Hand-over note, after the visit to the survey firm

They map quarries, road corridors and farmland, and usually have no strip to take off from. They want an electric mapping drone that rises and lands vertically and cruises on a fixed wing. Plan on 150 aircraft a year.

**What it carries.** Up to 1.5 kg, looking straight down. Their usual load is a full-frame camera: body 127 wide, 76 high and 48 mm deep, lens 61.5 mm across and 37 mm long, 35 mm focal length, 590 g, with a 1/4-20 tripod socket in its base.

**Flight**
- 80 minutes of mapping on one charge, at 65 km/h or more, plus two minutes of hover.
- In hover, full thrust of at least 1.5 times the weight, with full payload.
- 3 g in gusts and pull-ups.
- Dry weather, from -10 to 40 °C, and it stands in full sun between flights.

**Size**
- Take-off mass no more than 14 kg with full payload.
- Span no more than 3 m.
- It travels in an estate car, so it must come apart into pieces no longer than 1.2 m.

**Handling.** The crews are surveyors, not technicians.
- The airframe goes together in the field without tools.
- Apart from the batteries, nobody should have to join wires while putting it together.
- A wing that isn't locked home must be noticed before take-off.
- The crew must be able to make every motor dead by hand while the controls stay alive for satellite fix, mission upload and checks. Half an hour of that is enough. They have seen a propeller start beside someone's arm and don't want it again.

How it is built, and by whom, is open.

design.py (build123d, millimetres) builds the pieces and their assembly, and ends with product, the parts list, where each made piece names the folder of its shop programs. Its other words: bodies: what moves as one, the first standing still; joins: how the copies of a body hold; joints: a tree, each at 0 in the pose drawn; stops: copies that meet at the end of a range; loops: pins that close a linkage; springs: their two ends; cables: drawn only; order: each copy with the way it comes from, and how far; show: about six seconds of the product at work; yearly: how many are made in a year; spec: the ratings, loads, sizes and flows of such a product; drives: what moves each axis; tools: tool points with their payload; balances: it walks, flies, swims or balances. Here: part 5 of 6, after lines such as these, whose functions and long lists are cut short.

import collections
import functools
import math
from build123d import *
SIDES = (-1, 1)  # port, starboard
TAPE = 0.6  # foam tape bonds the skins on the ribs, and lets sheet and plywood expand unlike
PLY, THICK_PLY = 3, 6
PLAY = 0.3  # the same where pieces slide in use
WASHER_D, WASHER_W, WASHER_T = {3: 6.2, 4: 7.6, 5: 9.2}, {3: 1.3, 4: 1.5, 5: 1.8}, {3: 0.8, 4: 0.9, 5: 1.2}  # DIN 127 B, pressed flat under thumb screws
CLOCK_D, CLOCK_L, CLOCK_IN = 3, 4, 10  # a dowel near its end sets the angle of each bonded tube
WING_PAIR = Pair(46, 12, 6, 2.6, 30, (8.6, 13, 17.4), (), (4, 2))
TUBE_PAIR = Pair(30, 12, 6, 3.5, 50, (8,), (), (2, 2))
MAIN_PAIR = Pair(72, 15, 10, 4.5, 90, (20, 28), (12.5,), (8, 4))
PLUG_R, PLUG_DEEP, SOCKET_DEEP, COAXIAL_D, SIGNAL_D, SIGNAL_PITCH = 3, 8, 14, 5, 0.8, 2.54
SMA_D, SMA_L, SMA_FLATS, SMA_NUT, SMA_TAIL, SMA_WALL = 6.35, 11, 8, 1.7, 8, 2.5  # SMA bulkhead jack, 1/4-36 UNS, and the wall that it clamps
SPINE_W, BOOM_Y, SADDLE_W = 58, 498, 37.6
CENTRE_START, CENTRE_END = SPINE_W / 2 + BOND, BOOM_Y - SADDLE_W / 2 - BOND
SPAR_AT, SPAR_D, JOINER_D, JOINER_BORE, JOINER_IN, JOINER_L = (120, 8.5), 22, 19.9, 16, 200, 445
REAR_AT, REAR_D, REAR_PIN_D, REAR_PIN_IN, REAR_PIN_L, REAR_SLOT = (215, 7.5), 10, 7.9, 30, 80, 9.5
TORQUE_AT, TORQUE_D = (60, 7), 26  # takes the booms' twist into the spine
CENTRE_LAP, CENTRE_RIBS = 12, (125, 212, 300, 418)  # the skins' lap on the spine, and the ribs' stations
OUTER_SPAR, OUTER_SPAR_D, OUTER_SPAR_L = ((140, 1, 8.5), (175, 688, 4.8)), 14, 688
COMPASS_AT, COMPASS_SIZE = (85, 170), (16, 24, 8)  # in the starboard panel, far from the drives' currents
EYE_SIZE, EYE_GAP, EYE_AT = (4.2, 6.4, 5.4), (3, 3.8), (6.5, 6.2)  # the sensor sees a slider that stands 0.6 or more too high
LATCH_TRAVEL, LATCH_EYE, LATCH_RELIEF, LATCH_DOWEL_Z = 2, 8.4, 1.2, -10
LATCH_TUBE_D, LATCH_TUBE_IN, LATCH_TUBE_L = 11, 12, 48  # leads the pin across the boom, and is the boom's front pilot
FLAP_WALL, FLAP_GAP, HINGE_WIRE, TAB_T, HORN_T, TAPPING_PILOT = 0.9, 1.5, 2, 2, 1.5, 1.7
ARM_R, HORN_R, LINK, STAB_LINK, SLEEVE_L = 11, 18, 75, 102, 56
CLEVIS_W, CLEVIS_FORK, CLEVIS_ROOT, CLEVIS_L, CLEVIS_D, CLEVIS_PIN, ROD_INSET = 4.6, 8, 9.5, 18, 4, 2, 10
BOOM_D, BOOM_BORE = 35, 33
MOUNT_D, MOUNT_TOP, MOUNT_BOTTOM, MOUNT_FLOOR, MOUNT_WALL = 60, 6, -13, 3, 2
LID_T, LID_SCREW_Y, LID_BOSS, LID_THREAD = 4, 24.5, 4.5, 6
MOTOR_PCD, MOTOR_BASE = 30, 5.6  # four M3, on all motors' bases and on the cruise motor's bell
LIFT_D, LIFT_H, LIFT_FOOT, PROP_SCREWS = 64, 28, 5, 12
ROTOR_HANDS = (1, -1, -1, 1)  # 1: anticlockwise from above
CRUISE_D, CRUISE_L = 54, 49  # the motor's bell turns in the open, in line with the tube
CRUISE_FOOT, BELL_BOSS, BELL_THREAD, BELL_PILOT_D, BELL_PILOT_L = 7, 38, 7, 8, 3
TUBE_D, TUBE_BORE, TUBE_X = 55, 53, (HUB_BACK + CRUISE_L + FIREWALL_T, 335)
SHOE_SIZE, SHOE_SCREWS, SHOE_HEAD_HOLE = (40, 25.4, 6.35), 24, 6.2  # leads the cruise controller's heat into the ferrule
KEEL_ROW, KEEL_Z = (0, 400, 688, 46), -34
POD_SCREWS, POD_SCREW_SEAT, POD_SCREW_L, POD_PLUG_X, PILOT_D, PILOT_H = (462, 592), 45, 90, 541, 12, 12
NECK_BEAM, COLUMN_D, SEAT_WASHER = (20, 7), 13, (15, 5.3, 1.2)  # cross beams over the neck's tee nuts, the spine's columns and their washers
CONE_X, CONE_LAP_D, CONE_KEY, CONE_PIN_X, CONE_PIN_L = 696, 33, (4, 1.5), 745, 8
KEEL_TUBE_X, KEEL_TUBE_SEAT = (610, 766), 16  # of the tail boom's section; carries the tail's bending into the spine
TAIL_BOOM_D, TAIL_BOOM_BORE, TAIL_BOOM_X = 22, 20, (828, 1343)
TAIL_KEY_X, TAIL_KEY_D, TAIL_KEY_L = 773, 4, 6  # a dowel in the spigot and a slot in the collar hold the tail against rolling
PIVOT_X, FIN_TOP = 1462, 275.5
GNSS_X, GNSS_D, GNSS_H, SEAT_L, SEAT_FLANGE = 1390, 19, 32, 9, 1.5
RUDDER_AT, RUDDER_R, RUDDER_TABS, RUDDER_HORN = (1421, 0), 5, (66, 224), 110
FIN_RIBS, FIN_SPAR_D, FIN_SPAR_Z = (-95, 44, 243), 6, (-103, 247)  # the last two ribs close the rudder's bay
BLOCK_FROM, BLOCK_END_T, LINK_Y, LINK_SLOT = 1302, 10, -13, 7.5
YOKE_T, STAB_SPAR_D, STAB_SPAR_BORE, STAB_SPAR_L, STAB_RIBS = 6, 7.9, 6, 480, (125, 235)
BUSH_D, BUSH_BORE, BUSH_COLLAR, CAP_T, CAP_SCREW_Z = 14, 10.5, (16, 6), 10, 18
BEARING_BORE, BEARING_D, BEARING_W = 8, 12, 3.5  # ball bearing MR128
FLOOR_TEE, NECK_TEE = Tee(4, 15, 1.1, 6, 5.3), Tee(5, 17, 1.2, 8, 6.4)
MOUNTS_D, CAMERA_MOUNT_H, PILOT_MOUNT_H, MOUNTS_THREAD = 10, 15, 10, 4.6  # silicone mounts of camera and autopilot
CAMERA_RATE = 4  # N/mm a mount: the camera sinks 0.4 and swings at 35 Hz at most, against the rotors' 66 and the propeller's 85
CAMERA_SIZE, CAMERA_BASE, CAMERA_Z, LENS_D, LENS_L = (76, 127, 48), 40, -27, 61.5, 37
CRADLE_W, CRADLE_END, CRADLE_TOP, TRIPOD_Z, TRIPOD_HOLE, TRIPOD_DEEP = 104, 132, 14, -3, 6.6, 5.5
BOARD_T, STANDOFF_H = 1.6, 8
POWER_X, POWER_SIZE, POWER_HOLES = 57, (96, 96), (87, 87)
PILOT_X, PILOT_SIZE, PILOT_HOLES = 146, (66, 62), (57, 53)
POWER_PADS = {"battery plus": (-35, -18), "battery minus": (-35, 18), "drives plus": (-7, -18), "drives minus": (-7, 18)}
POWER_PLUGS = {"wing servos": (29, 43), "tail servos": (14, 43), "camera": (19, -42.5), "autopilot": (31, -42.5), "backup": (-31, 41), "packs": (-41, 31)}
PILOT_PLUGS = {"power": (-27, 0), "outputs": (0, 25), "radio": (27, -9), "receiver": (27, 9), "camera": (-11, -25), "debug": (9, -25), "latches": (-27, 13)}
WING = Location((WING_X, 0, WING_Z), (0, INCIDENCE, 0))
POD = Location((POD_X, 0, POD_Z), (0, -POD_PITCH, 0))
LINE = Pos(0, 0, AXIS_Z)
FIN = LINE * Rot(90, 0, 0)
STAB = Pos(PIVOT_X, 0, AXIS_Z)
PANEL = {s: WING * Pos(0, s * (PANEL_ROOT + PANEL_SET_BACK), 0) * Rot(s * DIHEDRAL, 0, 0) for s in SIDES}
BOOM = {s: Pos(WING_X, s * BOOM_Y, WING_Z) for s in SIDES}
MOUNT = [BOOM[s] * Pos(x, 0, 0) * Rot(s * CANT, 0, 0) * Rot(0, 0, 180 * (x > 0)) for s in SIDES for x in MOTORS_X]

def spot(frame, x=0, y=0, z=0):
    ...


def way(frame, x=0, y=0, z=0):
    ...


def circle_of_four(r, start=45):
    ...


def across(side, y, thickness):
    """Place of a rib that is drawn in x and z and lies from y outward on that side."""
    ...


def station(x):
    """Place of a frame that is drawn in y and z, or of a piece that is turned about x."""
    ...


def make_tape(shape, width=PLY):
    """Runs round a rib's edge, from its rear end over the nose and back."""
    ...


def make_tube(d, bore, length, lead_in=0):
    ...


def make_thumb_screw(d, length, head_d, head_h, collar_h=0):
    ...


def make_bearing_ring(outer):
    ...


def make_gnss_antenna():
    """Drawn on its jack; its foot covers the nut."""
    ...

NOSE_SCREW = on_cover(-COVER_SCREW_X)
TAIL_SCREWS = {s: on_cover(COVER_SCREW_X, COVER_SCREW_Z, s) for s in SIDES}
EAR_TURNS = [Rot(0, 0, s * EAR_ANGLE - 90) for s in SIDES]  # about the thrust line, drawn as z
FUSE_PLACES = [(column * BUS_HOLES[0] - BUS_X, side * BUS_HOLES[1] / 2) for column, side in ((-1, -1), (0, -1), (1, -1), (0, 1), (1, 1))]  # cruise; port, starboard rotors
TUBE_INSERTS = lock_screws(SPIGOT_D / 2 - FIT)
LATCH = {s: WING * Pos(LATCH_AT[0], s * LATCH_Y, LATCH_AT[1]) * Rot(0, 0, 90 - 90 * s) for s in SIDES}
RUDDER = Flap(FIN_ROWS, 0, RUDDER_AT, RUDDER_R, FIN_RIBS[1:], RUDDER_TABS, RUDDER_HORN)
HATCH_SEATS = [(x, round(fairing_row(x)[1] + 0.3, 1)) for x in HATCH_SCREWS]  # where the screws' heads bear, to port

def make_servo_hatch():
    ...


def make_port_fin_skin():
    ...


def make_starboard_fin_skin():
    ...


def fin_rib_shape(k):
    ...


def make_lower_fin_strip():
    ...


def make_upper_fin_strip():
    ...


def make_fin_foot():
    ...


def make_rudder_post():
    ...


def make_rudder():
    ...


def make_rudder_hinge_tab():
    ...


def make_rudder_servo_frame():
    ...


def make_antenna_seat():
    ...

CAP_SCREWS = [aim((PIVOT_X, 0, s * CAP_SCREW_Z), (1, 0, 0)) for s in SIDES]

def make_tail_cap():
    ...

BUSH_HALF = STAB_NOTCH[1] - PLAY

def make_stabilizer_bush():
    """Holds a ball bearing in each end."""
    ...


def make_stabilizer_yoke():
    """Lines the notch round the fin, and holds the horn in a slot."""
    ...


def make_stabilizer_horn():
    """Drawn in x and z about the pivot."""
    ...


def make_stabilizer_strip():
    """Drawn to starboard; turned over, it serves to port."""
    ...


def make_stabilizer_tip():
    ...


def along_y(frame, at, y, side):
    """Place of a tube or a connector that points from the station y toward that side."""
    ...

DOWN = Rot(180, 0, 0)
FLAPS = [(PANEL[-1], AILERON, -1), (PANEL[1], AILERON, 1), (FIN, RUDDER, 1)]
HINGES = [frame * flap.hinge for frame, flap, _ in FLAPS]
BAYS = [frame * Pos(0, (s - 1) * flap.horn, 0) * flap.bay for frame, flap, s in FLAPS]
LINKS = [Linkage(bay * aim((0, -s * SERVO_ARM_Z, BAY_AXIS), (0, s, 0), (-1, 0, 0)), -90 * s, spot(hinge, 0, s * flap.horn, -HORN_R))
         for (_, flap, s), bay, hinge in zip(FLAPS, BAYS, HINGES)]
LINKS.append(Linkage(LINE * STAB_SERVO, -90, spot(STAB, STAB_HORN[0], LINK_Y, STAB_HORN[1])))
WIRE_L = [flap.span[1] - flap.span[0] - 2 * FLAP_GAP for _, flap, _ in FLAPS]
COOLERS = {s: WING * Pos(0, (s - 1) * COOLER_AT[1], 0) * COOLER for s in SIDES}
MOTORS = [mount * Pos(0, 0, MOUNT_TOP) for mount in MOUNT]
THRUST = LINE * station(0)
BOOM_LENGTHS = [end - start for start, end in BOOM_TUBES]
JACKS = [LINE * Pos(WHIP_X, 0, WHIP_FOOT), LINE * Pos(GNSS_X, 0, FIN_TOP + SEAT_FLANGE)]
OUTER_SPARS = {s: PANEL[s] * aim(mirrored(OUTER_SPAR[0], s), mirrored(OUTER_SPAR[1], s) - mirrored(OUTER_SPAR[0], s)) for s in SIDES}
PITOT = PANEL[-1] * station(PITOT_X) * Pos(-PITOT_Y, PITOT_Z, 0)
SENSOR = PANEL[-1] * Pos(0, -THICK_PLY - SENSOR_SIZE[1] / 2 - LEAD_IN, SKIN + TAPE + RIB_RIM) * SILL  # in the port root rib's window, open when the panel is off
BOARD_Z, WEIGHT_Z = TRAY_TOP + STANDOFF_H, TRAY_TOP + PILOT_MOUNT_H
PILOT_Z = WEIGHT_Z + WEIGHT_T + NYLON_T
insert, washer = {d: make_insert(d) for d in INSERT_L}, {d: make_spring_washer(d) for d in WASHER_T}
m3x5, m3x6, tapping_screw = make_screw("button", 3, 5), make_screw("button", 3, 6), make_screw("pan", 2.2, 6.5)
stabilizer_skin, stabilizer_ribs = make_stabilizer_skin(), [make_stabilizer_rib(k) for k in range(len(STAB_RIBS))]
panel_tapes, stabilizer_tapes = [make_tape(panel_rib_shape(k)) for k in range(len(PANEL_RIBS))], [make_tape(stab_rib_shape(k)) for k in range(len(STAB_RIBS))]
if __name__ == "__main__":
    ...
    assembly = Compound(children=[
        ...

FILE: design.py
        FIN * across(1, FIN_RIBS[1], PLY) * make_tape(fin_rib_shape(1)),  # Fin root rib tape-1
        FIN * across(1, FIN_RIBS[2], PLY) * make_tape(fin_rib_shape(2)),  # Fin top rib tape-1
        FIN * station(RUDDER.web - PLY) * make_rudder_post(),  # Rudder post-1
        FIN * make_fin_foot(),  # Fin foot-1
        FIN * make_lower_fin_strip(),  # Lower fin strip-1
        FIN * make_upper_fin_strip(),  # Upper fin strip-1
        FIN * make_port_fin_skin(),  # Port fin skin-1
        FIN * make_starboard_fin_skin(),  # Starboard fin skin-1
        FIN * make_servo_hatch(),  # Servo hatch-1
        *[FIN * Pos(x, 0, out) * tapping_screw for x, out in HATCH_SEATS],  # Hatch screw
        BAYS[2] * make_rudder_servo_frame(),  # Rudder servo frame-1
        HINGES[2] * make_rudder(),  # Rudder-1
        *[HINGES[2] * across(1, y - TAB_T / 2, TAB_T) * make_rudder_hinge_tab() for y in RUDDER_TABS],  # Rudder hinge tab
        along_y(HINGES[2], (0, 0), RUDDER.span[0] + FLAP_GAP, 1) * make_tube(HINGE_WIRE, 0, WIRE_L[2]),  # Rudder hinge wire-1
        LINE * Pos(GNSS_X, 0, FIN_TOP) * make_antenna_seat(),  # Antenna seat-1
        JACKS[1] * make_gnss_antenna(),  # Satellite antenna-1
        *[place * stabilizer_skin for place in (STAB, STAB * DOWN)],  # Stabilizer skin
        *[place * make_stabilizer_strip() for place in (STAB * DOWN, STAB)],  # Stabilizer strip
        *[place * make_stabilizer_tip() for place in (STAB * DOWN, STAB)],  # Stabilizer tip
        STAB * make_stabilizer_yoke(),  # Stabilizer yoke-1
        STAB * across(1, LINK_Y - HORN_T / 2, HORN_T) * make_stabilizer_horn(),  # Stabilizer horn-1
        along_y(STAB, (0, 0), -STAB_SPAR_L / 2, 1) * make_tube(STAB_SPAR_D, STAB_SPAR_BORE, STAB_SPAR_L),  # Stabilizer spar-1
        *[STAB * across(s, STAB_RIBS[0], PLY) * stabilizer_ribs[0] for s in SIDES],  # Inner stabilizer rib
        *[STAB * across(s, STAB_RIBS[1], PLY) * stabilizer_ribs[1] for s in SIDES],  # Outer stabilizer rib
        *[STAB * across(s, STAB_RIBS[0], PLY) * stabilizer_tapes[0] for s in SIDES],  # Inner stabilizer rib tape
        *[STAB * across(s, STAB_RIBS[1], PLY) * stabilizer_tapes[1] for s in SIDES],  # Outer stabilizer rib tape
        along_y(STAB, (0, 0), 0, 1) * make_stabilizer_bush(),  # Stabilizer bush-1
        *[along_y(STAB, (0, 0), s * BUSH_HALF, -s) * make_bearing_ring(True) for s in SIDES],  # Bearing outer ring
        *[along_y(STAB, (0, 0), s * BUSH_HALF, -s) * make_bearing_ring(False) for s in SIDES],  # Bearing inner ring
        LINE * make_tail_cap(),  # Tail cap-1
        *[LINE * place * Pos(0, 0, CAP_T) * washer[3] for place in CAP_SCREWS],  # Cap washer
        *[LINE * place * Pos(0, 0, CAP_T + WASHER_T[3]) * make_thumb_screw(3, 16, 12, 2.5) for place in CAP_SCREWS],  # Cap screw
    ])


# Product

ORANGE, BLACK = "#f0501e paint", "black anodised"


def made(material, finish, *names, **more):
    return {name: {"folder": name.lower().replace(" ", "_"), "material": material, "finish": finish, **more} for name in names}


def standard(size, *names):
    return {name: {"bought": size, **({} if "INSERT" in size else {"finish": "stainless steel"})} for name in names}


def unit(title, material, finish, grams, threads=None):
    return {"bought": title, "material": material, "finish": finish, "grams": grams, **({"threads": threads} if threads else {})}


def thread(d, start, end, male=False, pitch=None):
    return {"male": male, "d": d, "pitch": pitch or {2: 0.4, 2.5: 0.45, 3: 0.5, 4: 0.7, 5: 0.8, 6.35: 1.27}[d], "from": list(start), "to": list(end)}


def sma_thread(start, end, male=False):
    return [thread(SMA_D, (0, 0, start), (0, 0, end), male, round(25.4 / 36, 3))]


def carbon(d, bore, length, more=""):
    section = f"tube {d:g} x {bore:g}" if bore else f"rod {d:g}"
    return unit(f"carbon fibre {section}, {length:.0f} long{more}", "carbon fibre", "#1c1c1e plastic", round(1.55e-3 * math.pi / 4 * (d * d - bore * bore) * length, 1))


def thumb_screw(d, length, head, grams):
    return unit(f"knurled thumb screw M{d} x {length}, {head}, stainless, with nylon locking patch", "stainless steel", "blackened steel", grams,
                [thread(d, (0, 0, 0), (0, 0, -length), True)])


def tee_nut(tee, grams):
    return unit(f"tee nut M{tee.d} x {tee.height}, four prongs, steel", "mild steel", "zinc steel", grams, [thread(tee.d, (0, 0, tee.t - tee.height), (0, 0, tee.t))])


def spring_washer(d):
    title = f"spring lock washer M{d}, DIN 127 B, {d + 0.1:g} x {WASHER_D[d]} x {WASHER_T[d]}"
    return unit(title, "zinc steel", "blackened steel", round(7.85e-3 * math.pi * (WASHER_D[d] - WASHER_W[d]) * WASHER_W[d] * WASHER_T[d], 2))


def connector(pair, half, grams):
    """The plug's insert floats in its shell, so that the contacts take no load from the joint round them."""
    contacts_ = [f"{2 * len(pair.power)} power contacts {pair.amps} A", *["2 coaxial"] * len(pair.coaxial), f"{math.prod(pair.signals)} signal contacts 5 A"]
    title = f"blind-mate {half} {pair.length} x {pair.width}, {', '.join(contacts_)}, removable crimp contacts" + ", insert floating 0.5" * (half == "plug")
    return unit(title, "PBT-GF30", "black plastic", grams)


def n(name, *numbers):
    return [f"{name}-{k}" for k in numbers or (1,)]


def of(name, k, each):
    """The copies that belong to the k-th of several like sets."""
    return n(name, *range(each * (k - 1) + 1, each * k + 1))


def join(kind, base, *others):
    return [[base, other, kind] for group in others for other in ([group] if isinstance(group, str) else group)]


def glue(base, *others):
    return join("glue", base, *others)


def tapes(ribs):
    return [rib.replace("-", " tape-") for rib in ribs]


def taped(ribs, *skins):
    return [j for rib, tape in zip(ribs, tapes(ribs)) for j in glue(tape, rib, *skins)]


def xyz(vector):
    return [round(v, 4) for v in vector]


def put(copies, frame=Location(), direction=(0, 0, 1), travel=40, **more):
    return {"put": [copies] if isinstance(copies, str) else copies, "from": xyz(way(frame, *direction)), "travel": travel, **more}


def group(name, first, *steps):
    return {"group": name, "steps": [{"put": [first] if isinstance(first, str) else first}, *steps]}


def hinge(name, on, moves, at, axis, **more):
    return {"name": name, "type": "hinge", "on": on, "moves": moves, "at": xyz(at), "axis": xyz(axis), **more}


X, Y, Z, AHEAD, BELOW = (1, 0, 0), (0, 1, 0), (0, 0, 1), (-1, 0, 0), (0, 0, -1)
HANDS = ("Port", "Starboard")
ROTORS = ("port front rotor", "port rear rotor", "starboard front rotor", "starboard rear rotor")
BLADES = [f"{'Anticlockwise' if hand > 0 else 'Clockwise'} rotor-{ROTOR_HANDS[:k + 1].count(hand)}" for k, hand in enumerate(ROTOR_HANDS)]
SURFACES, THROWS = ("port aileron", "starboard aileron", "rudder", "stabilizer"), (20, 20, 25, 20)
FLAP_COPIES = [("Port aileron-1", "Aileron hinge wire-1", of("Aileron hinge tab", 1, 3), "Aileron web-1", "Port servo frame-1", "Port servo cover-1"),
               ("Starboard aileron-1", "Aileron hinge wire-2", of("Aileron hinge tab", 2, 3), "Aileron web-2", "Starboard servo frame-1", "Starboard servo cover-1"),
               ("Rudder-1", "Rudder hinge wire-1", n("Rudder hinge tab", 1, 2), "Rudder post-1", "Rudder servo frame-1", "Starboard servo cover-2")]
RODS = n("Pushrod", 1, 2, 3) + n("Stabilizer pushrod")
CENTRE_TUBES = ["Main spar-1", "Rear spar-1", "Torque tube-1"]
POD_FRAMES = ["Front frame-1", "Battery frame-1", "Bulkhead-1", "Hanger frame-1", "Rear frame-1"]
INLET_SOCKETS = [*n("Power socket", 1, 2), *n("Sense socket", 1, 2), "Avionics socket-1"]
INLET_PLUGS = [*n("Battery plug", 1, 2), *n("Sense plug", 1, 2), "Avionics plug-1"]
FIN_LINERS, STAB_LINERS = ["Fin foot-1", "Lower fin strip-1", "Upper fin strip-1"], [*n("Stabilizer strip", 1, 2), *n("Stabilizer tip", 1, 2)]
RIB_NAMES = ("Panel root rib", "Pin rib", "Joiner rib", "Inner bay rib", "Outer bay rib", "Tip rib")
FIN_FRAME = ["Fin foot rib-1", "Fin root rib-1", "Fin top rib-1"]
STAB_FRAME = [*n("Inner stabilizer rib", 1, 2), *n("Outer stabilizer rib", 1, 2)]
THICK_RIBS = ("Centre end rib", RIB_NAMES[0])
THIN_RIBS = ("Centre rib", *RIB_NAMES[1:], "Fin foot rib", "Fin root rib", "Fin top rib", "Inner stabilizer rib", "Outer stabilizer rib")
LIFT_MOTOR = "brushless outrunner motor 64 x 28, 160 KV, 44.4 V 900 W"
CRUISE_MOTOR = f"brushless outrunner motor {CRUISE_D} x {CRUISE_L}, 210 KV, 44.4 V 1100 W, rear mounting, four M3 in the bell"
SERVO = "digital brushless wing servo 12 mm, steel gears, 7.4 V, 0.9 N m"
BEARING = f"ball bearing MR128ZZ, {BEARING_BORE} x {BEARING_D} x {BEARING_W}"
DRILLED = ", cross-drilled"
BASE_THREADS = [thread(3, (x, y, 0), (x, y, MOTOR_BASE)) for x, y in circle_of_four(MOTOR_PCD / 2)]
MOUNT_THREADS = {h: [thread(3, (0, 0, 0), (0, 0, MOUNTS_THREAD)), thread(3, (0, 0, h), (0, 0, h - MOUNTS_THREAD))] for h in (CAMERA_MOUNT_H, PILOT_MOUNT_H)}
CONTROLLER = unit("brushless speed controller 44.4 V 40 A, with current limit, and active braking that stops above 54 V", "aluminium", BLACK, 38)

PIECES = {
    **made("PC", ORANGE, "Belly shell", "Deck shell", "Nose cover top", "Nose cover bottom", "Tail cover top", "Tail cover bottom", "Centre top skin",
           "Port centre skin", "Starboard centre skin", "Port top skin", "Port bottom skin", "Starboard top skin", "Starboard bottom skin",
           "Port fin skin", "Starboard fin skin", "Stabilizer skin"),
    **made("PA12", ORANGE, "Spine", "Tail cone", "Neck", "Port aileron", "Starboard aileron", "Rudder", "Port servo cover", "Starboard servo cover",
           "Antenna seat", "Tail cap", "Keel hatch", "Servo hatch", "Stabilizer yoke", "Pitot holder", "Arming cover", "Cooler frame", "Port servo frame", "Starboard servo frame", "Rudder servo frame"),
    **made("PA12", "black paint", "Mount lid", "Latch button"),
    **made("ASA", "black plastic", "Boom saddle"),
    **made("PA12", "#d8d8d2 plastic", "Nose lug", "Port tail lug", "Starboard tail lug", "Latch housing", "Tube spigot", "Controller carrier", "Tail block",
           "Plug bracket", "Socket bracket", "Camera dock", "Camera post", "Wire duct", "Cover catch", "Waist strip", "Nose cover strip", "Tail cover strip", "Centre strip",
           "Pitot mount", "Pack holder", "Fuse rack", "Lower fin strip", "Upper fin strip", "Fin foot", "Stabilizer strip", "Stabilizer tip",
           *[f"{hand} {part} strip" for hand in HANDS for part in ("inner", "outer")]),
    **made("plywood", "birch", "Front frame", "Battery frame", "Bulkhead", "Hanger frame", "Rear frame", "Nose ring", "Tail ring", "Floor", "Camera sled",
           "Nut pad", "Arming rail", "Nut keeper", *THICK_RIBS, *THIN_RIBS, "Aileron web", "Rudder post"),
    **made("phenolic laminate", "#2a2420 plastic", "Avionics tray", "Horn", "Stabilizer horn", "Aileron hinge tab", "Rudder hinge tab"),
    **made("foam", "black rubber", "Belly pad", "Battery stop"),
    **made("aluminium 5052-H32", "aluminium", "Battery gate", "Camera cradle", "Cooling plate"),
    **made("aluminium 5052-H32", BLACK, "Rotor plate"),
    **made("aluminium 6061-T6", BLACK, "Boom coupling", "Firewall"),
    **made("aluminium 6061-T6", BLACK, "Motor mount",
           threads=[thread(2.5, (0, s * LID_SCREW_Y, MOUNT_BOTTOM), (0, s * LID_SCREW_Y, MOUNT_BOTTOM + LID_THREAD + 1)) for s in SIDES]),
    **made("aluminium 6061-T6", BLACK, "Tube ferrule", "Tail collar"),
    **made("aluminium 6061-T6", "aluminium", "Spinner", "Propeller hub", "Tail spigot", "Tube sleeve", "Stabilizer bush"),
    **made("aluminium 6061-T6", "aluminium", "Controller shoe", threads=[thread(3, (s * SHOE_SCREWS / 2, 0, SHOE_SIZE[2]), (s * SHOE_SCREWS / 2, 0, 0)) for s in SIDES]),
    **made("aluminium 7075-T6", "aluminium", "Latch pin"),
    **made("stainless steel 304", "stainless steel", "Latch slider", "Latch spring", "Autopilot weight"),
    **made("copper", "tin", "Bus bar"),
    **made("FR4", "green plastic", "Power board", "Autopilot board"),
    **standard("ISO7380 M3x5", "Cooler screw", "Cradle screw", "Board screw"), **standard("ISO7380 M3x6", "Tray screw", "Standoff screw", "Shoe screw"),
    **standard("ISO7380 M3x8", "Autopilot screw"), **standard("ISO7380 M3x16", "Arming screw"),
    **standard("ISO10642 M3x6", "Camera mount screw", "Carrier screw", "Keel screw"), **standard("ISO4762 M2.5x8", "Lid screw"),
    **standard("ISO4762 M3x8", "Lift motor screw", "Cruise motor screw"), **standard("ISO4762 M3x10", "Hub screw"),
    **standard("ISO4762 M3x14", "Rotor screw"), **standard("ISO4762 M3x20", "Spinner screw"),
    **standard("TAPPING 2.2x6.5", "Servo cover screw", "Hatch screw"), **standard("TAPPING 2.2x9.5", "Servo screw", "Pitot screw"),
    **standard("ISO4032 M2", "Clevis nut"), **standard("ISO10511 M3", "Arming nut"), **standard("ISO7040 M8", "Propeller nut"), **standard("ISO7089 M8", "Propeller washer"),
    **standard("ISO2338 2x12", "Latch dowel"), **standard(f"ISO2338 {CLOCK_D}x{CLOCK_L}", "Boom dowel", "Tail dowel"),

    **standard(f"ISO2338 {CLOCK_D}x{CONE_PIN_L}", "Cone dowel"), **standard(f"ISO2338 {TAIL_KEY_D}x{TAIL_KEY_L}", "Tail key"),
    **standard(f"ROD M2x{LINK - 2 * ROD_INSET}", "Pushrod"), **standard(f"ROD M2x{STAB_LINK - 2 * ROD_INSET}", "Stabilizer pushrod"),
    **standard("INSERT M3x4", "Cooler insert", "Tray insert", "Cap insert", "Carrier insert", "Keel insert"), **standard("INSERT M4x6", "Lug insert", "Tube insert"),
    "Autopilot washer": {"bought": "NYLON M3"},
    "Floor nut": tee_nut(FLOOR_TEE, 2), "Neck nut": tee_nut(NECK_TEE, 3),
    "Seat washer": unit("large washer M5, DIN 9021, {1:g} x {0:g} x {2:g}".format(*SEAT_WASHER), "stainless steel", "blackened steel", 1.5),
    **{f"{name} washer": spring_washer(d) for name, d in (("Cap", 3), ("Gate", 4), ("Sled", 4), ("Tube", 4), ("Tail", 4), ("Pod", 5))},
    **{name: thumb_screw(4, 10, "low, head 16 x 3.5", 6.2) for name in ("Gate screw", "Sled screw", "Tube screw")},
    "Cover screw": thumb_screw(4, 8, "low, head 16 x 3.5", 6),
    "Tail screw": thumb_screw(4, 8, "with collar, head 12 x 22", 16),
    "Cap screw": thumb_screw(3, 16, "low, head 12 x 2.5", 3),
    "Pod screw": thumb_screw(5, POD_SCREW_L, "with collar, head 20 x 11.5", 29),
    "Tripod screw": unit("button head screw 1/4-20 UNC x 1/4", "stainless steel", "stainless steel", 3.2, [thread(6.35, (0, 0, 0), (0, 0, -6.35), True)]),
    "Standoff": unit("hexagon standoff M3 x 8, female-female, 5.5 across flats, brass", "brass", "brass", 1.4,
                     [thread(3, (0, 0, z), (0, 0, STANDOFF_H / 2)) for z in (0, STANDOFF_H)]),
    **{f"{rib} tape": unit(f"double-sided acrylic foam tape {TAPE} x {width}, from the roll", "foam", "grey rubber", width / 4)
       for ribs, width in ((THICK_RIBS, THICK_PLY), (THIN_RIBS, PLY)) for rib in ribs},
    "Compass tape": unit(f"double-sided acrylic foam tape {TAPE} x {COMPASS_SIZE[0]}, from the roll", "foam", "grey rubber", 0.2),
    "Camera mount": unit(f"soft silicone mount {MOUNTS_D} x {CAMERA_MOUNT_H} M3, two tapped holes, {CAMERA_RATE} N/mm", "silicone", "grey rubber", 2.4, MOUNT_THREADS[CAMERA_MOUNT_H]),
    "Autopilot mount": unit("silicone gel mount 10 x 10 M3, two tapped holes, 1 N/mm", "silicone", "blue rubber", 2, MOUNT_THREADS[PILOT_MOUNT_H]),
    "Main spar": carbon(SPAR_D, SPAR_D - 2, 2 * CENTRE_END), "Rear spar": carbon(REAR_D, REAR_D - 2, 2 * CENTRE_END),
    "Torque tube": carbon(TORQUE_D, TORQUE_D - 2, 2 * CENTRE_END, ", wound at 45 degrees"),
    "Outer spar": carbon(OUTER_SPAR_D, OUTER_SPAR_D - 2, OUTER_SPAR_L), "Joiner": carbon(JOINER_D, JOINER_BORE, JOINER_L), "Rear pin": carbon(REAR_PIN_D, 0, REAR_PIN_L),
    "Latch tube": carbon(LATCH_TUBE_D, LATCH_TUBE_D - 2, LATCH_TUBE_L),
    "Front boom tube": carbon(BOOM_D, BOOM_BORE, BOOM_LENGTHS[0], DRILLED), "Rear boom tube": carbon(BOOM_D, BOOM_BORE, BOOM_LENGTHS[1], DRILLED),
    "Motor tube": carbon(TUBE_D, TUBE_BORE, TUBE_X[1] - TUBE_X[0], DRILLED), "Tail boom": carbon(TAIL_BOOM_D, TAIL_BOOM_BORE, TAIL_BOOM_X[1] - TAIL_BOOM_X[0], DRILLED),
    "Keel tube": carbon(TAIL_BOOM_D, TAIL_BOOM_BORE, KEEL_TUBE_X[1] - KEEL_TUBE_X[0], DRILLED),
    "Fin spar": carbon(FIN_SPAR_D, FIN_SPAR_D - 2, FIN_SPAR_Z[1] - FIN_SPAR_Z[0]), "Stabilizer spar": carbon(STAB_SPAR_D, STAB_SPAR_BORE, STAB_SPAR_L),
    "Aileron hinge wire": carbon(HINGE_WIRE, 0, WIRE_L[0]), "Rudder hinge wire": carbon(HINGE_WIRE, 0, WIRE_L[2]), "Pushrod sleeve": carbon(3, 2.1, SLEEVE_L),
    "Bearing outer ring": unit(BEARING, "steel", "stainless steel", 0.6), "Bearing inner ring": unit(BEARING, "steel", "stainless steel", 0.4),
    "Lift motor base": unit(LIFT_MOTOR, "aluminium", BLACK, 40, BASE_THREADS), "Lift motor windings": unit(LIFT_MOTOR, "copper", "copper", 110),
    "Lift motor bell": unit(LIFT_MOTOR, "steel", "black paint", 80, [thread(3, (s * PROP_SCREWS / 2, 0, LIFT_H), (s * PROP_SCREWS / 2, 0, LIFT_H - 6.5)) for s in SIDES]),
    "Cruise motor base": unit(CRUISE_MOTOR, "aluminium", BLACK, 40, BASE_THREADS), "Cruise motor windings": unit(CRUISE_MOTOR, "copper", "copper", 150),
    "Cruise motor bell": unit(CRUISE_MOTOR, "steel", "black paint", 110, [thread(3, (x, y, CRUISE_L), (x, y, CRUISE_L - BELL_THREAD)) for x, y in circle_of_four(MOTOR_PCD / 2)]),
    "Anticlockwise rotor": unit("carbon propeller 20 x 6.5 in, anticlockwise", "carbon fibre", "#1c1c1e plastic", 42),
    "Clockwise rotor": unit("carbon propeller 20 x 6.5 in, clockwise", "carbon fibre", "#1c1c1e plastic", 42),
    "Propeller": unit("beech propeller 16.5 x 10 in, bore 8", "beech", "#7a4a2c paint", 30),
    "Rotor controller": CONTROLLER, "Cruise controller": CONTROLLER,
    "Servo": unit(SERVO, "aluminium", BLACK, 19), "Servo arm": unit(SERVO, "aluminium", BLACK, 2),
    "Clevis": unit(f"clevis M2, for a pin of {CLEVIS_PIN}", "aluminium", BLACK, 0.6, [thread(2, (CLEVIS_L, 0, 0), (CLEVIS_FORK + 1, 0, 0))]),
    "Clevis pin": {**unit(f"folding spring bolt {CLEVIS_PIN} x {CLEVIS_W}, clips on the clevis", "spring steel", "zinc steel", 0.3), "flexible": True},
    "Battery pack": unit("lithium-ion battery pack 22.2 V 16 Ah, six cells in a hard case with handle, with protection and thermistor", "lithium-ion cells", "#30343c plastic", 1700),
    "Power socket": unit("XT90 socket, 90 A", "PA6", "yellow plastic", 8), "Battery plug": unit("XT90 plug, 90 A", "PA6", "yellow plastic", 7),
    "Arming socket": unit("XT90 flanged panel socket, 90 A", "PA6", "yellow plastic", 9),
    "Arming plug": unit("XT90-S anti-spark link plug with 80 A fuse", "PA6", "black plastic", 14),
    "Branch fuse": unit("ceramic cartridge fuse 5 x 20 with axial wires, 30 A, 125 V DC", "brass", "tin", 1.5),
    "Avionics pack": unit("lithium-polymer battery pack 11.1 V 1 Ah, three cells, 20 A, with protection and thermistor", "lithium-ion cells", "#30343c plastic", 85),
    "Avionics socket": unit("XT30 socket, 15 A", "PA6", "yellow plastic", 1), "Avionics plug": unit("XT30 plug, 15 A", "PA6", "yellow plastic", 1),
    **{f"Sense {half}": unit(f"keyed {half}, 3 signal contacts 2 A", "PA6", "black plastic", 1) for half in ("socket", "plug")},
    "Latch sensor": unit(f"slotted photo sensor, gap {EYE_GAP[0]}, 5 V, open collector", "PC", "black plastic", 0.4),
    **{name: connector(WING_PAIR, "socket", 12) for name in ("Wing socket", "Panel socket")}, "Boom plug": connector(WING_PAIR, "plug", 10),
    "Tube socket": connector(TUBE_PAIR, "socket", 8), "Tube plug": connector(TUBE_PAIR, "plug", 7),
    **{name: connector(MAIN_PAIR, "socket", 26) for name in ("Spine socket", "Tray socket")},
    **{name: connector(MAIN_PAIR, "plug", 24) for name in ("Neck plug", "Tray plug")},
    **{f"{where} {half}": unit(f"round push-in connector, keyed {half}, 6 contacts 5 A, 1 coaxial" + ", insert floating 0.5" * ((where, half) == ("Camera", "plug")),
                               "PBT-GF30", "black plastic", 4)
       for where in ("Tail", "Camera") for half in ("socket", "plug")},
    "Camera": unit("full-frame mirrorless camera, 36 megapixels, 35 mm lens, 7.4 V", "magnesium", "black plastic", 590,
                   [thread(6.35, (-CAMERA_BASE, 0, TRIPOD_Z - CAMERA_Z), (TRIPOD_DEEP - CAMERA_BASE, 0, TRIPOD_Z - CAMERA_Z))]),
    "Satellite receiver": unit("differential satellite receiver module, 20 Hz, 5 V", "FR4", "green plastic", 30),
    "Radio": unit("frequency-hopping radio modem 900 MHz 1 W, 5 V, with a latching output that the ground station switches", "aluminium", "aluminium", 45),
    "Antenna jack": unit("SMA bulkhead jack, 1/4-36 UNS, crimped on RG316", "brass", "gold", 3, sma_thread(SMA_L - SMA_WALL, -SMA_WALL, True)),
    "Antenna nut": unit("SMA jack nut 1/4-36 UNS", "brass", "gold", 0.4, sma_thread(0, SMA_NUT)),
    "Whip antenna": unit("sleeve dipole antenna 900 MHz, SMA plug", "TPU", "black rubber", 18, sma_thread(SMA_NUT + PLAY, SMA_L - SMA_WALL)),
    "Satellite antenna": unit("active helical satellite antenna L1/L2, SMA plug", "ABS", "black plastic", 16, sma_thread(SMA_NUT + PLAY, SMA_L - SMA_WALL)),
    "Pitot probe": unit("pitot-static probe 4.5 x 144", "aluminium", "aluminium", 5),
    "Airspeed sensor": unit("differential pressure sensor 1 psi, CAN, 5 V", "PBT-GF30", "black plastic", 4),
    "Compass": unit("three-axis magnetometer module, CAN, 5 V", "PBT-GF30", "black plastic", 5),
}

BODIES = {
    "frame": ["Spine-1"],
    **{name: [f"Lift motor bell-{k}", BLADES[k - 1], f"Rotor plate-{k}", *of("Rotor screw", k, 2)] for k, name in enumerate(ROTORS, 1)},
    "propeller": ["Cruise motor bell-1", "Propeller hub-1", *of("Hub screw", 1, 4), "Propeller-1", "Propeller washer-1", "Propeller nut-1", "Spinner-1", "Spinner screw-1"],
    **{name: [*copies[:2], f"Horn-{k}"] for k, (name, copies) in enumerate(zip(SURFACES, FLAP_COPIES), 1)},
    "stabilizer": [*n("Stabilizer skin", 1, 2), "Stabilizer spar-1", "Stabilizer yoke-1", "Stabilizer horn-1", *n("Bearing inner ring", 1, 2), *STAB_FRAME, *tapes(STAB_FRAME), *STAB_LINERS],
    **{f"{name} servo": n("Servo arm", k) for k, name in enumerate(SURFACES, 1)},
    **{f"{name} pushrod": [RODS[k - 1], *of("Clevis", k, 2), *of("Clevis pin", k, 2), *of("Clevis nut", k, 2), *n("Pushrod sleeve") * (name == "stabilizer")]
       for k, name in enumerate(SURFACES, 1)},
    **{f"{hand.lower()} latch": [f"Latch slider-{k}", f"Latch button-{k}"] for k, hand in enumerate(HANDS, 1)},
}

# Glue is epoxy, but under the controllers it conducts heat, under radio and sensors and on the ribs it is foam tape, and on bearings it is retaining compound.
# While their glue cures, the centre wing's spars, sockets and latch housings stand on the mandrels of one master plate, and pins, joiners and plugs in its counterpart.
# A hinge wire is glued at its inner end only, so that the surface can grow along it.
# Screws in metal threads go in with medium threadlocker; thumb screws have a locking patch instead, and a spring washer where they carry load
JOINS = [
    *glue("Spine-1", CENTRE_TUBES, n("Seat washer", 1, 2), "Tube sleeve-1", "Keel tube-1", "Tail cone-1"), *glue("Tube spigot-1", "Tube sleeve-1", "Tube socket-1"),
    *glue("Keel hatch-1", "Spine socket-1"), *join("solder", "Spine socket-1", n("Bus bar", 1, 2)),
    *glue("Bus bar-1", "Fuse rack-1"), *join("solder", "Bus bar-1", of("Branch fuse", 1, len(FUSE_PLACES))),
    *glue("Keel tube-1", "Tail cone-1"), *glue("Tail spigot-1", "Keel tube-1", "Cone dowel-1", "Tail key-1", "Tail socket-1"),
    *join("press", "Spine-1", n("Keel insert", 1, 2)), *join("press", "Tube spigot-1", n("Tube insert", 1, 2)), *glue("Neck-1", n("Neck nut", 1, 2)),
    *[j for base in ("Belly shell-1", "Deck shell-1", "Floor-1") for j in glue(base, POD_FRAMES)],
    *glue("Belly shell-1", "Deck shell-1", "Belly pad-1", n("Waist strip", 1, 2)), *glue("Deck shell-1", n("Waist strip", 1, 2)), *glue("Bulkhead-1", "Battery stop-1"),
    *glue("Floor-1", n("Nut pad", 1, 2, 3)), *[[f"Nut pad-{k}", f"Floor nut-{k}", "glue"] for k in (1, 2, 3)],
    *glue("Neck-1", "Deck shell-1", "Bulkhead-1", "Hanger frame-1", "Neck plug-1"), *glue("Arming rail-1", POD_FRAMES[:2], "Nut keeper-1"),
    *glue("Nut keeper-1", n("Arming nut", 1, 2)), *join("snap", "Pack holder-1", "Avionics pack-1"),
    *glue("Front frame-1", "Nose lug-1", "Pack holder-1", INLET_SOCKETS), *glue("Rear frame-1", "Port tail lug-1", "Starboard tail lug-1"),
    *join("press", "Nose lug-1", "Lug insert-1"), *join("press", "Port tail lug-1", "Lug insert-2", "Tray insert-1"),
    *join("press", "Starboard tail lug-1", "Lug insert-3", "Tray insert-2"),
    *[[socket_, plug_, "press"] for socket_, plug_ in zip(INLET_SOCKETS, INLET_PLUGS)], *join("press", "Arming socket-1", "Arming plug-1"),
    *[j for end in ("Nose", "Tail") for half in ("top", "bottom") for j in glue(f"{end} cover {half}-1", f"{end} ring-1", n(f"{end} cover strip", 1, 2))],
    *glue("Nose cover bottom-1", "Nose cover top-1", "Cover catch-1"), *glue("Tail cover bottom-1", "Tail cover top-1"),
    *glue("Nose ring-1", "Cover catch-1"), *join("snap", "Floor-1", "Cover catch-1"),
    *glue("Avionics tray-1", "Radio-1", "Plug bracket-1", "Camera dock-1"), *glue("Plug bracket-1", "Tray plug-1"), *glue("Camera dock-1", "Camera socket-1"),
    *glue("Socket bracket-1", "Bulkhead-1", "Tray socket-1"), *glue("Camera post-1", "Camera sled-1", "Camera plug-1"),
    *glue("Motor tube-1", "Firewall-1", "Tube ferrule-1"), *glue("Controller carrier-1", "Tube plug-1", "Cruise controller-1"), *glue("Cruise controller-1", "Controller shoe-1"),
    *join("press", "Controller carrier-1", n("Carrier insert", 1, 2)),
    *glue("Tail collar-1", "Tail boom-1", "Tail plug-1"), *glue("Tail boom-1", "Tail block-1", n("Tail dowel", 1, 2)),
    *glue("Fin spar-1", "Tail block-1", FIN_FRAME), *glue("Rudder post-1", FIN_FRAME[1:]),
    *[j for hand in HANDS for j in glue(f"{hand} fin skin-1", "Rudder post-1", "Tail block-1", "Antenna seat-1", FIN_LINERS)], *taped(FIN_FRAME, "Port fin skin-1", "Starboard fin skin-1"),
    *glue("Starboard fin skin-1", "Port fin skin-1", "Rudder servo frame-1"), *join("press", "Tail block-1", n("Cap insert", 1, 2)),
    *glue("Stabilizer spar-1", "Stabilizer yoke-1", STAB_FRAME, n("Bearing inner ring", 1, 2)), *glue("Stabilizer bush-1", n("Bearing outer ring", 1, 2)),
    *glue("Stabilizer yoke-1", "Stabilizer horn-1", n("Stabilizer skin", 1, 2)), *glue("Stabilizer pushrod-1", "Pushrod sleeve-1"),
    *taped(STAB_FRAME, n("Stabilizer skin", 1, 2)), *glue("Stabilizer skin-1", "Stabilizer skin-2", STAB_LINERS), *glue("Stabilizer skin-2", STAB_LINERS),
    *glue("Pitot mount-1", "Port top skin-1", "Port bottom skin-1"), *glue("Pitot holder-1", "Pitot probe-1"), *glue("Panel root rib-1", "Airspeed sensor-1"), *taped(n("Compass"), "Starboard bottom skin-1"),
    *[[f"Clevis-{k}", f"Clevis pin-{k}", "snap"] for k in range(1, 9)],
]
for k, hand in enumerate(HANDS, 1):
    centre_ribs, ribs = of("Centre rib", k, len(CENTRE_RIBS)) + n("Centre end rib", k), [f"{name}-{k}" for name in RIB_NAMES]
    centre_skins, skins = (f"Centre top skin-{k}", f"{hand} centre skin-1"), (f"{hand} top skin-1", f"{hand} bottom skin-1")
    JOINS += [j for tube in CENTRE_TUBES for j in glue(tube, centre_ribs)] + taped(centre_ribs, centre_skins)
    JOINS += glue("Spine-1", centre_skins) + glue(f"Centre strip-{k}", centre_skins)
    JOINS += glue(f"{hand} centre skin-1", f"Centre top skin-{k}", f"Cooler frame-{k}") + glue(f"Centre end rib-{k}", f"Latch housing-{k}", f"Wing socket-{k}")
    JOINS += glue(f"Latch housing-{k}", f"Latch dowel-{k}", f"Latch sensor-{k}") + glue(f"Latch slider-{k}", f"Latch button-{k}")
    JOINS += join("press", f"Cooler frame-{k}", of("Cooler insert", k, 4)) + glue(f"Cooling plate-{k}", of("Rotor controller", k, 2))
    JOINS += glue(f"Boom coupling-{k}", f"Boom saddle-{k}", f"Front boom tube-{k}", f"Rear boom tube-{k}", of("Boom plug", k, 2), f"Wire duct-{k}", f"Rear pin-{k}", f"Latch tube-{k}")
    for m, tube in enumerate((f"Front boom tube-{k}", f"Rear boom tube-{k}"), 2 * k - 1):
        JOINS += glue(tube, f"Motor mount-{m}", of("Boom dowel", m, 2))
    JOINS += glue(f"Outer spar-{k}", ribs) + taped(ribs, skins) + glue(f"{hand} inner strip-1", skins) + glue(f"{hand} outer strip-1", skins)
    JOINS += glue(f"Joiner-{k}", ribs[:3]) + glue(f"Latch pin-{k}", ribs[:2]) + glue(ribs[0], f"Panel socket-{k}")
    JOINS += glue(f"Aileron web-{k}", ribs[2:], skins) + glue(f"{hand} bottom skin-1", f"{hand} top skin-1", f"{hand} servo frame-1")
for k, (surface_copy, wire, tabs, web_copy, _, _) in enumerate(FLAP_COPIES, 1):
    JOINS += glue(surface_copy, wire, f"Horn-{k}") + glue(web_copy, tabs)

JOINTS = [
    *[hinge(name, "frame", name, place.position, way(place, z=hand)) for name, place, hand in zip(ROTORS, MOTORS, ROTOR_HANDS)],
    hinge("propeller", "frame", "propeller", LINE.position, AHEAD),
    *[hinge(name, "frame", name, spot(place, y=y), way(place, y=1), range=[-throw, throw])
      for name, throw, place, y in zip(SURFACES, THROWS, [*HINGES, STAB], [*(s * flap.horn for _, flap, s in FLAPS), 0])],
    *[hinge(f"{name} servo", "frame", f"{name} servo", link.arm.position, link.axis) for name, link in zip(SURFACES, LINKS)],
    *[hinge(f"{name} pushrod", f"{name} servo", f"{name} pushrod", link.tip, link.axis) for name, link in zip(SURFACES, LINKS)],
    *[{"name": f"{hand.lower()} latch", "type": "slide", "on": "frame", "moves": f"{hand.lower()} latch", "at": xyz(LATCH[s].position),
       "axis": xyz(way(LATCH[s], z=1)), "range": [0, LATCH_TRAVEL]} for s, hand in zip(SIDES, HANDS)],
]


def wind(ribs):
    return {"put": tapes(ribs), "in_place": "wound"}


def thumb_steps(name, numbers, frame, direction, travel):
    return [put(n(f"{name} washer", *numbers), frame, direction, 3), put(n(f"{name} screw", *numbers), frame, direction, travel)]


def pushrod(k):
    return group(f"pushrod {k}", RODS[k - 1], *[put("Pushrod sleeve-1", LINKS[3].rod, Z, 70)] * (k == 4),
                 *[put(copy, LINKS[k - 1].rod, end, 12) for name in ("Clevis nut", "Clevis") for copy, end in zip(of(name, k, 2), (Z, BELOW))])


def flap_steps(k):
    """Hangs an aileron or the rudder, and fits its servo."""
    (_, _, s), (surface_copy, wire, tabs, _, _, cover), place, bay = FLAPS[k - 1], FLAP_COPIES[k - 1], HINGES[k - 1], BAYS[k - 1]
    return [group(SURFACES[k - 1], surface_copy, put(f"Horn-{k}", place, BELOW, 20), put(tabs, place, AHEAD, 15), put(wire, place, (0, s, 0), WIRE_L[k - 1] + 5)),
            put(f"@{SURFACES[k - 1]}", place, X, 40), pushrod(k),
            group(f"servo {k}", [f"Servo-{k}", f"Servo arm-{k}"], put(f"@pushrod {k}", LINKS[k - 1].arm, X, 15), put(f"Clevis pin-{2 * k - 1}", LINKS[k - 1].arm, Z, 8)),
            group(f"servo cover {k}", cover, put(f"@servo {k}", bay, Z, 30), put(of("Servo screw", k, 2), LINKS[k - 1].servo, Z, 12)),
            put(f"@servo cover {k}", bay, BELOW, 30), put(of("Servo cover screw", k, 4), bay, BELOW, 10), put(f"Clevis pin-{2 * k}", LINKS[k - 1].arm, Z, 8)]


def centre_steps(k, s, hand):
    out, ribs = (0, s, 0), of("Centre rib", k, len(CENTRE_RIBS))
    return [*[put(rib, WING, out, CENTRE_END) for rib in ribs],
            group(f"latch {k}", f"Latch housing-{k}", put(f"Latch spring-{k}", WING, BELOW), put(f"Latch slider-{k}", WING, BELOW), put(f"Latch dowel-{k}", WING, (0, -s, 0), 15),
                  put(f"Latch sensor-{k}", LATCH[s], X, 10)),
            group(f"end rib {k}", f"Centre end rib-{k}", put(f"@latch {k}", WING, (0, -s, 0)), put(f"Wing socket-{k}", WING, out, 20)), put(f"@end rib {k}", WING, out, 60),
            wind(ribs + n("Centre end rib", k)),
            group(f"cooler frame {k}", f"Cooler frame-{k}", put(of("Cooler insert", k, 4), COOLERS[s], BELOW, 10)),
            group(f"centre skin {k}", f"{hand} centre skin-1", put(f"@cooler frame {k}", WING), put(f"Centre strip-{k}", WING)),
            put(f"@centre skin {k}", WING, BELOW), put(f"Centre top skin-{k}", WING, Z, 50),
            put(f"Latch button-{k}", WING, BELOW, 10), group(f"cooler {k}", f"Cooling plate-{k}", put(of("Rotor controller", k, 2), COOLERS[s], Z, 15)),
            put(f"@cooler {k}", COOLERS[s], BELOW, 25), put(of("Cooler screw", k, 4), COOLERS[s], BELOW, 10)]


def boom_steps(k, s):
    dowels = of("Boom dowel", k, 4)
    steps = [put(f"Wire duct-{k}", BOOM[s], AHEAD, 120), put([f"Boom plug-{2 * k - 1}", f"Latch tube-{k}", f"Rear pin-{k}"], WING, (0, -s, 0), 55), put(f"Boom plug-{2 * k}", WING, (0, s, 0), 15),
             put(f"Front boom tube-{k}", BOOM[s], AHEAD, 50), put(f"Rear boom tube-{k}", BOOM[s], X, 50), put(dowels[1:3], BOOM[s], Z, 6), put(f"Boom saddle-{k}", BOOM[s])]
    for m, dowel_ in zip((2 * k - 1, 2 * k), dowels[::3]):
        place = MOUNT[m - 1]
        steps += [put(f"Motor mount-{m}", place, AHEAD), put(dowel_, BOOM[s], Z, 6), put([f"Lift motor {part}-{m}" for part in ("base", "windings", "bell")], place),
                  put(of("Lift motor screw", m, 4), place, BELOW, 30), put(f"Mount lid-{m}", place, BELOW, 10), put(of("Lid screw", m, 2), place, BELOW, 12)]
    return group(f"boom {k}", f"Boom coupling-{k}", *steps)


def panel_steps(k, s, hand):
    ribs, inward = [f"{name}-{k}" for name in RIB_NAMES], (0, -s, 0)
    pitot = [group("pitot", "Pitot holder-1", put("Pitot probe-1", PITOT, Z, 150)), put("@pitot", PITOT, BELOW, 40), put("Pitot screw-1", PITOT, BELOW, 15),
             put("Airspeed sensor-1", SENSOR, Y, 30)] * (s < 0)
    return group(f"panel {k}", f"Outer spar-{k}", *[put(ribs[r], OUTER_SPARS[s], BELOW, 400) for r in (3, 2, 1, 0)], *[put(ribs[r], OUTER_SPARS[s], Z, 200) for r in (4, 5)],
                 put(f"Joiner-{k}", WING, inward, 220), put([f"Latch pin-{k}", f"Panel socket-{k}"], WING, inward, 70), put(f"Aileron web-{k}", PANEL[s], X, 100), wind(ribs),
                 group(f"bottom skin {k}", f"{hand} bottom skin-1", put([f"{hand} {part}-1" for part in ("servo frame", "inner strip", "outer strip")] + n("Compass tape") * (s > 0), PANEL[s]),
                       *[put("Compass-1", PANEL[s])] * (s > 0)),
                 put(f"@bottom skin {k}", PANEL[s], BELOW), *[put("Pitot mount-1", PANEL[s])] * (s < 0),
                 put(f"{hand} top skin-1", PANEL[s], Z, 50), *pitot, *flap_steps(k))


ORDER = [
    group("pod", "Floor-1", put("Bulkhead-1", POD, AHEAD, 240),
          group("dock", "Socket bracket-1", put("Tray socket-1", POD, AHEAD, 15)), put("@dock", POD, AHEAD, 20), put("Battery frame-1", POD, AHEAD, 140),
          group("arming rail", "Arming rail-1", put("Nut keeper-1", POD, BELOW, 10), put(n("Arming nut", 1, 2), POD, BELOW, 10)),
          put("@arming rail", POD, AHEAD, 10), put("Front frame-1", POD, AHEAD), put("Hanger frame-1", POD, X, 120), put("Rear frame-1", POD, X),
          put(n("Nut pad", 1, 2, 3), POD, BELOW, 10), put(n("Floor nut", 1, 2, 3), POD, BELOW, 10), put("Battery stop-1", POD, AHEAD, 240), put([*INLET_SOCKETS, "Pack holder-1"], POD, AHEAD, 60),
          group("nose lug", "Nose lug-1", put("Lug insert-1", POD * NOSE_SCREW, Z, 10)), put("@nose lug", POD, AHEAD),
          *[step for k, (s, hand) in enumerate(zip(SIDES, HANDS), 1) for step in (
              group(f"tail lug {k}", f"{hand} tail lug-1", put(f"Lug insert-{k + 1}", POD * TAIL_SCREWS[s], Z, 10), put(f"Tray insert-{k}", POD, Z, 10)),
              put(f"@tail lug {k}", POD, X), put(f"Waist strip-{k}", POD, (0, s, 0), 10))],
          put("Belly shell-1", POD, BELOW, 90), put("Deck shell-1", POD, Z, 120), put("Belly pad-1", POD, BELOW, 10),
          put("Arming socket-1", POD, Z, 20), put("Arming cover-1", POD, Z, 20), put(n("Arming screw", 1, 2), POD, Z, 25),
          group("neck", "Neck-1", put(n("Neck nut", 1, 2), LINE, BELOW, 40), put("Neck plug-1", LINE, Z, 15)), put("@neck", POD)),
    group("centre wing", "Spine-1", {"put": ["Antenna jack-1"], "path": [[0, 0, -34], [-90, 0, 0]]}, put(["Antenna nut-1", *n("Seat washer", 1, 2)], LINE, Z, 12), put(n("Keel insert", 1, 2), LINE, BELOW, 10),
          group("keel hatch", "Keel hatch-1", put("Spine socket-1", LINE, BELOW, 20), put(n("Bus bar", 1, 2), LINE, Z, 6),
                put("Fuse rack-1", LINE, Z, 6), put(of("Branch fuse", 1, len(FUSE_PLACES)), LINE, Z, 16)),
          put("@keel hatch", LINE, BELOW, 45), put(n("Keel screw", 1, 2), LINE, BELOW, 10),
          group("tube spigot", "Tube spigot-1", *[put(f"Tube insert-{k}", THRUST * place, Z, 10) for k, place in enumerate(TUBE_INSERTS, 1)], put("Tube socket-1", LINE, AHEAD, 20)),
          group("tube sleeve", "Tube sleeve-1", put("@tube spigot", LINE, AHEAD, 30)), put("@tube sleeve", LINE, AHEAD, 20),
          put("Keel tube-1", LINE, X, 90), put("Tail cone-1", LINE, X, 90), put("Tail spigot-1", LINE, X, 60), put(["Cone dowel-1", "Tail key-1"], LINE, Z, 12),
          put("Tail socket-1", LINE, X, 25), put(CENTRE_TUBES, WING, Y, 530),
          *[step for k, (s, hand) in enumerate(zip(SIDES, HANDS), 1) for step in centre_steps(k, s, hand)]),
    group("cruise motor", "Firewall-1", put([f"Cruise motor {part}-1" for part in ("base", "windings", "bell")], LINE, AHEAD, 10), put(of("Cruise motor screw", 1, 4), LINE, X, 20),
          put("Propeller hub-1", LINE, AHEAD, 10), put(of("Hub screw", 1, 4), LINE, AHEAD, 15)),
    group("motor tube", "Motor tube-1", put("Tube ferrule-1", LINE, X, 90), put("@cruise motor", LINE, AHEAD, 20),
          group("carrier", "Controller carrier-1", *[put(f"Carrier insert-{k}", THRUST * turn, X, 10) for k, turn in enumerate(EAR_TURNS, 1)],
                put("Tube plug-1", LINE, X, 12), put("Cruise controller-1", LINE, Z, 15), put("Controller shoe-1", LINE, Z, 10)),
          put("@carrier", LINE, X, 140), *[put(f"Carrier screw-{k}", THRUST * turn, X, 10) for k, turn in enumerate(EAR_TURNS, 1)], put(n("Shoe screw", 1, 2), LINE, Z, 10)),
    group("tail", "Tail block-1", put(n("Cap insert", 1, 2), LINE, X, 10), put(["Servo-4", "Servo arm-4"], LINKS[3].servo), put(of("Servo screw", 4, 2), LINKS[3].servo, Z, 12),
          pushrod(4), put("@pushrod 4", LINKS[3].rod, BELOW, 100), put("Clevis pin-7", LINKS[3].servo, Z, 8),
          group("tail boom", "Tail collar-1", put("Tail plug-1", LINE, X, 65), put("Tail boom-1", LINE, X, 45), put("Tail dowel-1", LINE, Z, 6)),
          put("@tail boom", LINE, AHEAD, 50), put("Tail dowel-2", LINE, Z, 6), put("Fin spar-1", LINE, Z, 140),
          put("Fin foot rib-1", LINE, BELOW, 20), put("Fin root rib-1", LINE, Z, 220), put("Fin top rib-1", LINE, Z, 20), put("Rudder post-1", LINE, X, 50), wind(FIN_FRAME),
          group("port fin skin", "Port fin skin-1", put(FIN_LINERS, FIN, BELOW, 20)), put("@port fin skin", FIN),
          group("fin skin", "Starboard fin skin-1", put("Rudder servo frame-1", FIN)), put("@fin skin", FIN, BELOW),
          group("antenna seat", "Antenna seat-1", put("Antenna jack-2", LINE, BELOW, 20), put("Antenna nut-2", LINE, Z, 12)), put("@antenna seat", LINE, Z, 25),
          put("Servo hatch-1", FIN, Z, 15), put(n("Hatch screw", 1, 2), FIN, Z, 10), *flap_steps(3)),
    group("bush", "Stabilizer bush-1", *[put([f"Bearing {ring} ring-{k}" for ring in ("outer", "inner")], STAB, (0, s, 0), 6) for k, s in enumerate(SIDES, 1)]),
    group("stabilizer", "Stabilizer yoke-1", put("Stabilizer horn-1", STAB, BELOW, 20), put("@bush", STAB, AHEAD, 70), put("Stabilizer spar-1", STAB, Y, 280),
          *[put(f"{name} stabilizer rib-{k}", STAB, (0, s, 0), 130) for name in ("Inner", "Outer") for k, s in enumerate(SIDES, 1)],
          wind(STAB_FRAME), group("stabilizer skin", "Stabilizer skin-1", put(STAB_LINERS, STAB, BELOW, 20)), put("@stabilizer skin", STAB, Z, 20), put("Stabilizer skin-2", STAB, BELOW, 30)),
    *[step for k, (s, hand) in enumerate(zip(SIDES, HANDS), 1) for step in (boom_steps(k, s), panel_steps(k, s, hand))],
    group("tray", "Avionics tray-1", put([*of("Standoff", 1, 8), *of("Autopilot mount", 1, 4), "Radio-1"], POD, Z, 15), put(of("Standoff screw", 1, 12), POD, BELOW, 10),
          put(["Power board-1", "Autopilot weight-1", "Satellite receiver-1"], POD, Z, 15), put(of("Autopilot washer", 1, 4), POD, Z, 5), put("Autopilot board-1", POD, Z, 15),
          put([*of("Board screw", 1, 8), *of("Autopilot screw", 1, 4)], POD, Z, 10), put(["Plug bracket-1", "Camera dock-1"], POD, Z, 20), put("Tray plug-1", POD, AHEAD, 15),
          put("Camera socket-1", POD, X, 25)),
    group("camera", "Camera sled-1", put("Camera post-1", POD, Z, 15), put("Camera plug-1", POD, X, 20), put(n("Camera mount", 1, 2, 3, 4), POD, Z, 15), put(n("Camera mount screw", 1, 2, 3, 4), POD, BELOW, 10), put("Camera cradle-1", POD, Z, 15),
          put(n("Cradle screw", 1, 2, 3, 4), POD, Z, 10), put("Camera-1", POD, Z, 90), put("Tripod screw-1", POD, AHEAD, 12)),
    *[group(f"{end.lower()} cover", f"{end} cover bottom-1", put(n(f"{end} cover strip", 1, 2) + n("Cover catch") * (end == "Nose"), POD, Z, 90),
            put(f"{end} ring-1", POD, Z, 90), put(f"{end} cover top-1", POD, Z, 110)) for end in ("Nose", "Tail")],
    {"put": ["@pod"]}, put("@centre wing", LINE), *thumb_steps("Pod", (1, 2), LINE, Z, POD_SCREW_L + 10),
    put("@motor tube", LINE, AHEAD, 45), *[step for k, place in enumerate(TUBE_INSERTS, 1) for step in thumb_steps("Tube", [k], THRUST * place, Z, 12)],
    put("@tail", LINE, X, 60), *thumb_steps("Tail", [1], LINE, Z, 10),
    put("@stabilizer", LINE, X, 70), put("Clevis pin-8", LINKS[3].servo, Z, 6),
    {"put": ["Tail cap-1"], "path": [[8, 0, 0], [0, 0, 60]]}, *thumb_steps("Cap", (1, 2), LINE, X, 18),
    *[step for k, s in enumerate(SIDES, 1) for step in (
        put(f"@boom {k}", WING, (0, s, 0), REAR_PIN_IN + 5),
        put(f"@panel {k}", WING, (0, s, 0), JOINER_IN + SADDLE_W + 20, aside={f"Latch {part}-{k}": xyz(way(WING, z=LATCH_TRAVEL)) for part in ("slider", "button")}))],
    put("@tray", POD, X, 250), put(n("Tray screw", 1, 2), POD, Z, 10), put("@camera", POD, X, 240), *thumb_steps("Sled", [1], POD, Z, 12),
    put("@tail cover", POD, X, 125), *[put(f"Cover screw-{k}", POD * TAIL_SCREWS[s], Z, 10) for k, s in enumerate(SIDES, 2)],
    *[put(pack, POD, AHEAD, 230) for pack in n("Battery pack", 1, 2)], put("Battery gate-1", POD, AHEAD), *thumb_steps("Gate", (1, 2), POD, Z, 12),
    put("Avionics pack-1", POD, AHEAD, 80), put(INLET_PLUGS, POD, AHEAD, 12),
    put("@nose cover", POD, AHEAD, 45), put("Cover screw-1", POD * NOSE_SCREW, Z, 10), put(["Whip antenna-1", "Satellite antenna-1"], LINE, Z, 12),
    *[step for k, place in enumerate(MOUNT, 1) for step in (put(BLADES[k - 1], place, Z, 12), put(f"Rotor plate-{k}", place, Z, 5), put(of("Rotor screw", k, 2), place, Z, 18))],
    *[put(copy, LINE, AHEAD) for copy in ("Propeller-1", "Propeller washer-1", "Propeller nut-1", "Spinner-1", "Spinner screw-1")], put("Arming plug-1", POD, Z, 12),
]


def lead(d, colour, *runs):
    """A cable on the airframe. Each run is a frame and corners in it; the corners are rounded to four diameters where there is room."""
    corners = [spot(frame, *corner) for frame, *run in runs for corner in run]
    legs = [b - a for a, b in zip(corners, corners[1:])]
    backs = [0, *(4 * d * math.tan(math.radians(a.get_angle(b)) / 2) for a, b in zip(legs, legs[1:])), 0]
    room = [1, *(min(0.98 * leg.length / (a + b + 1e-6), 1) for leg, a, b in zip(legs, backs, backs[1:])), 1]
    backs = [back * min(before, after) for back, before, after in zip(backs, room, room[1:])]
    through = [["frame", xyz(corner + leg.normalized() * back), xyz(leg.normalized())]
               for k, leg in enumerate(legs) for corner, back in ((corners[k], backs[k]), (corners[k + 1], -backs[k + 1]))]
    return {"d": d, "finish": f"{colour} rubber", "through": through}


def ribbon(beside, *runs):
    """A servo's three cores, side by side along that way."""
    return [lead(1.2, colour, *[(Pos(Vector(beside) * 1.25 * k) * frame, *run) for frame, *run in runs]) for k, colour in enumerate(("brown", "red", "orange"), -1)]


def terminal(board_x, board_z, at, rise):
    """A terminal on a board, and the corner above it."""
    return [(board_x + at[0], at[1], board_z + BOARD_T + up) for up in (0, rise)]


def on_power(name, rise):
    return terminal(POWER_X, BOARD_Z, {**POWER_PADS, **POWER_PLUGS}[name], rise)


def on_pilot(name, rise):
    return terminal(PILOT_X, PILOT_Z, PILOT_PLUGS[name], rise)

def from_keel(pin, y, rise, foot=0.0):
    return LINE, *[(POD_PLUG_X + pin, y, KEEL_Z + SOCKET_DEEP + up) for up in (foot, rise)]
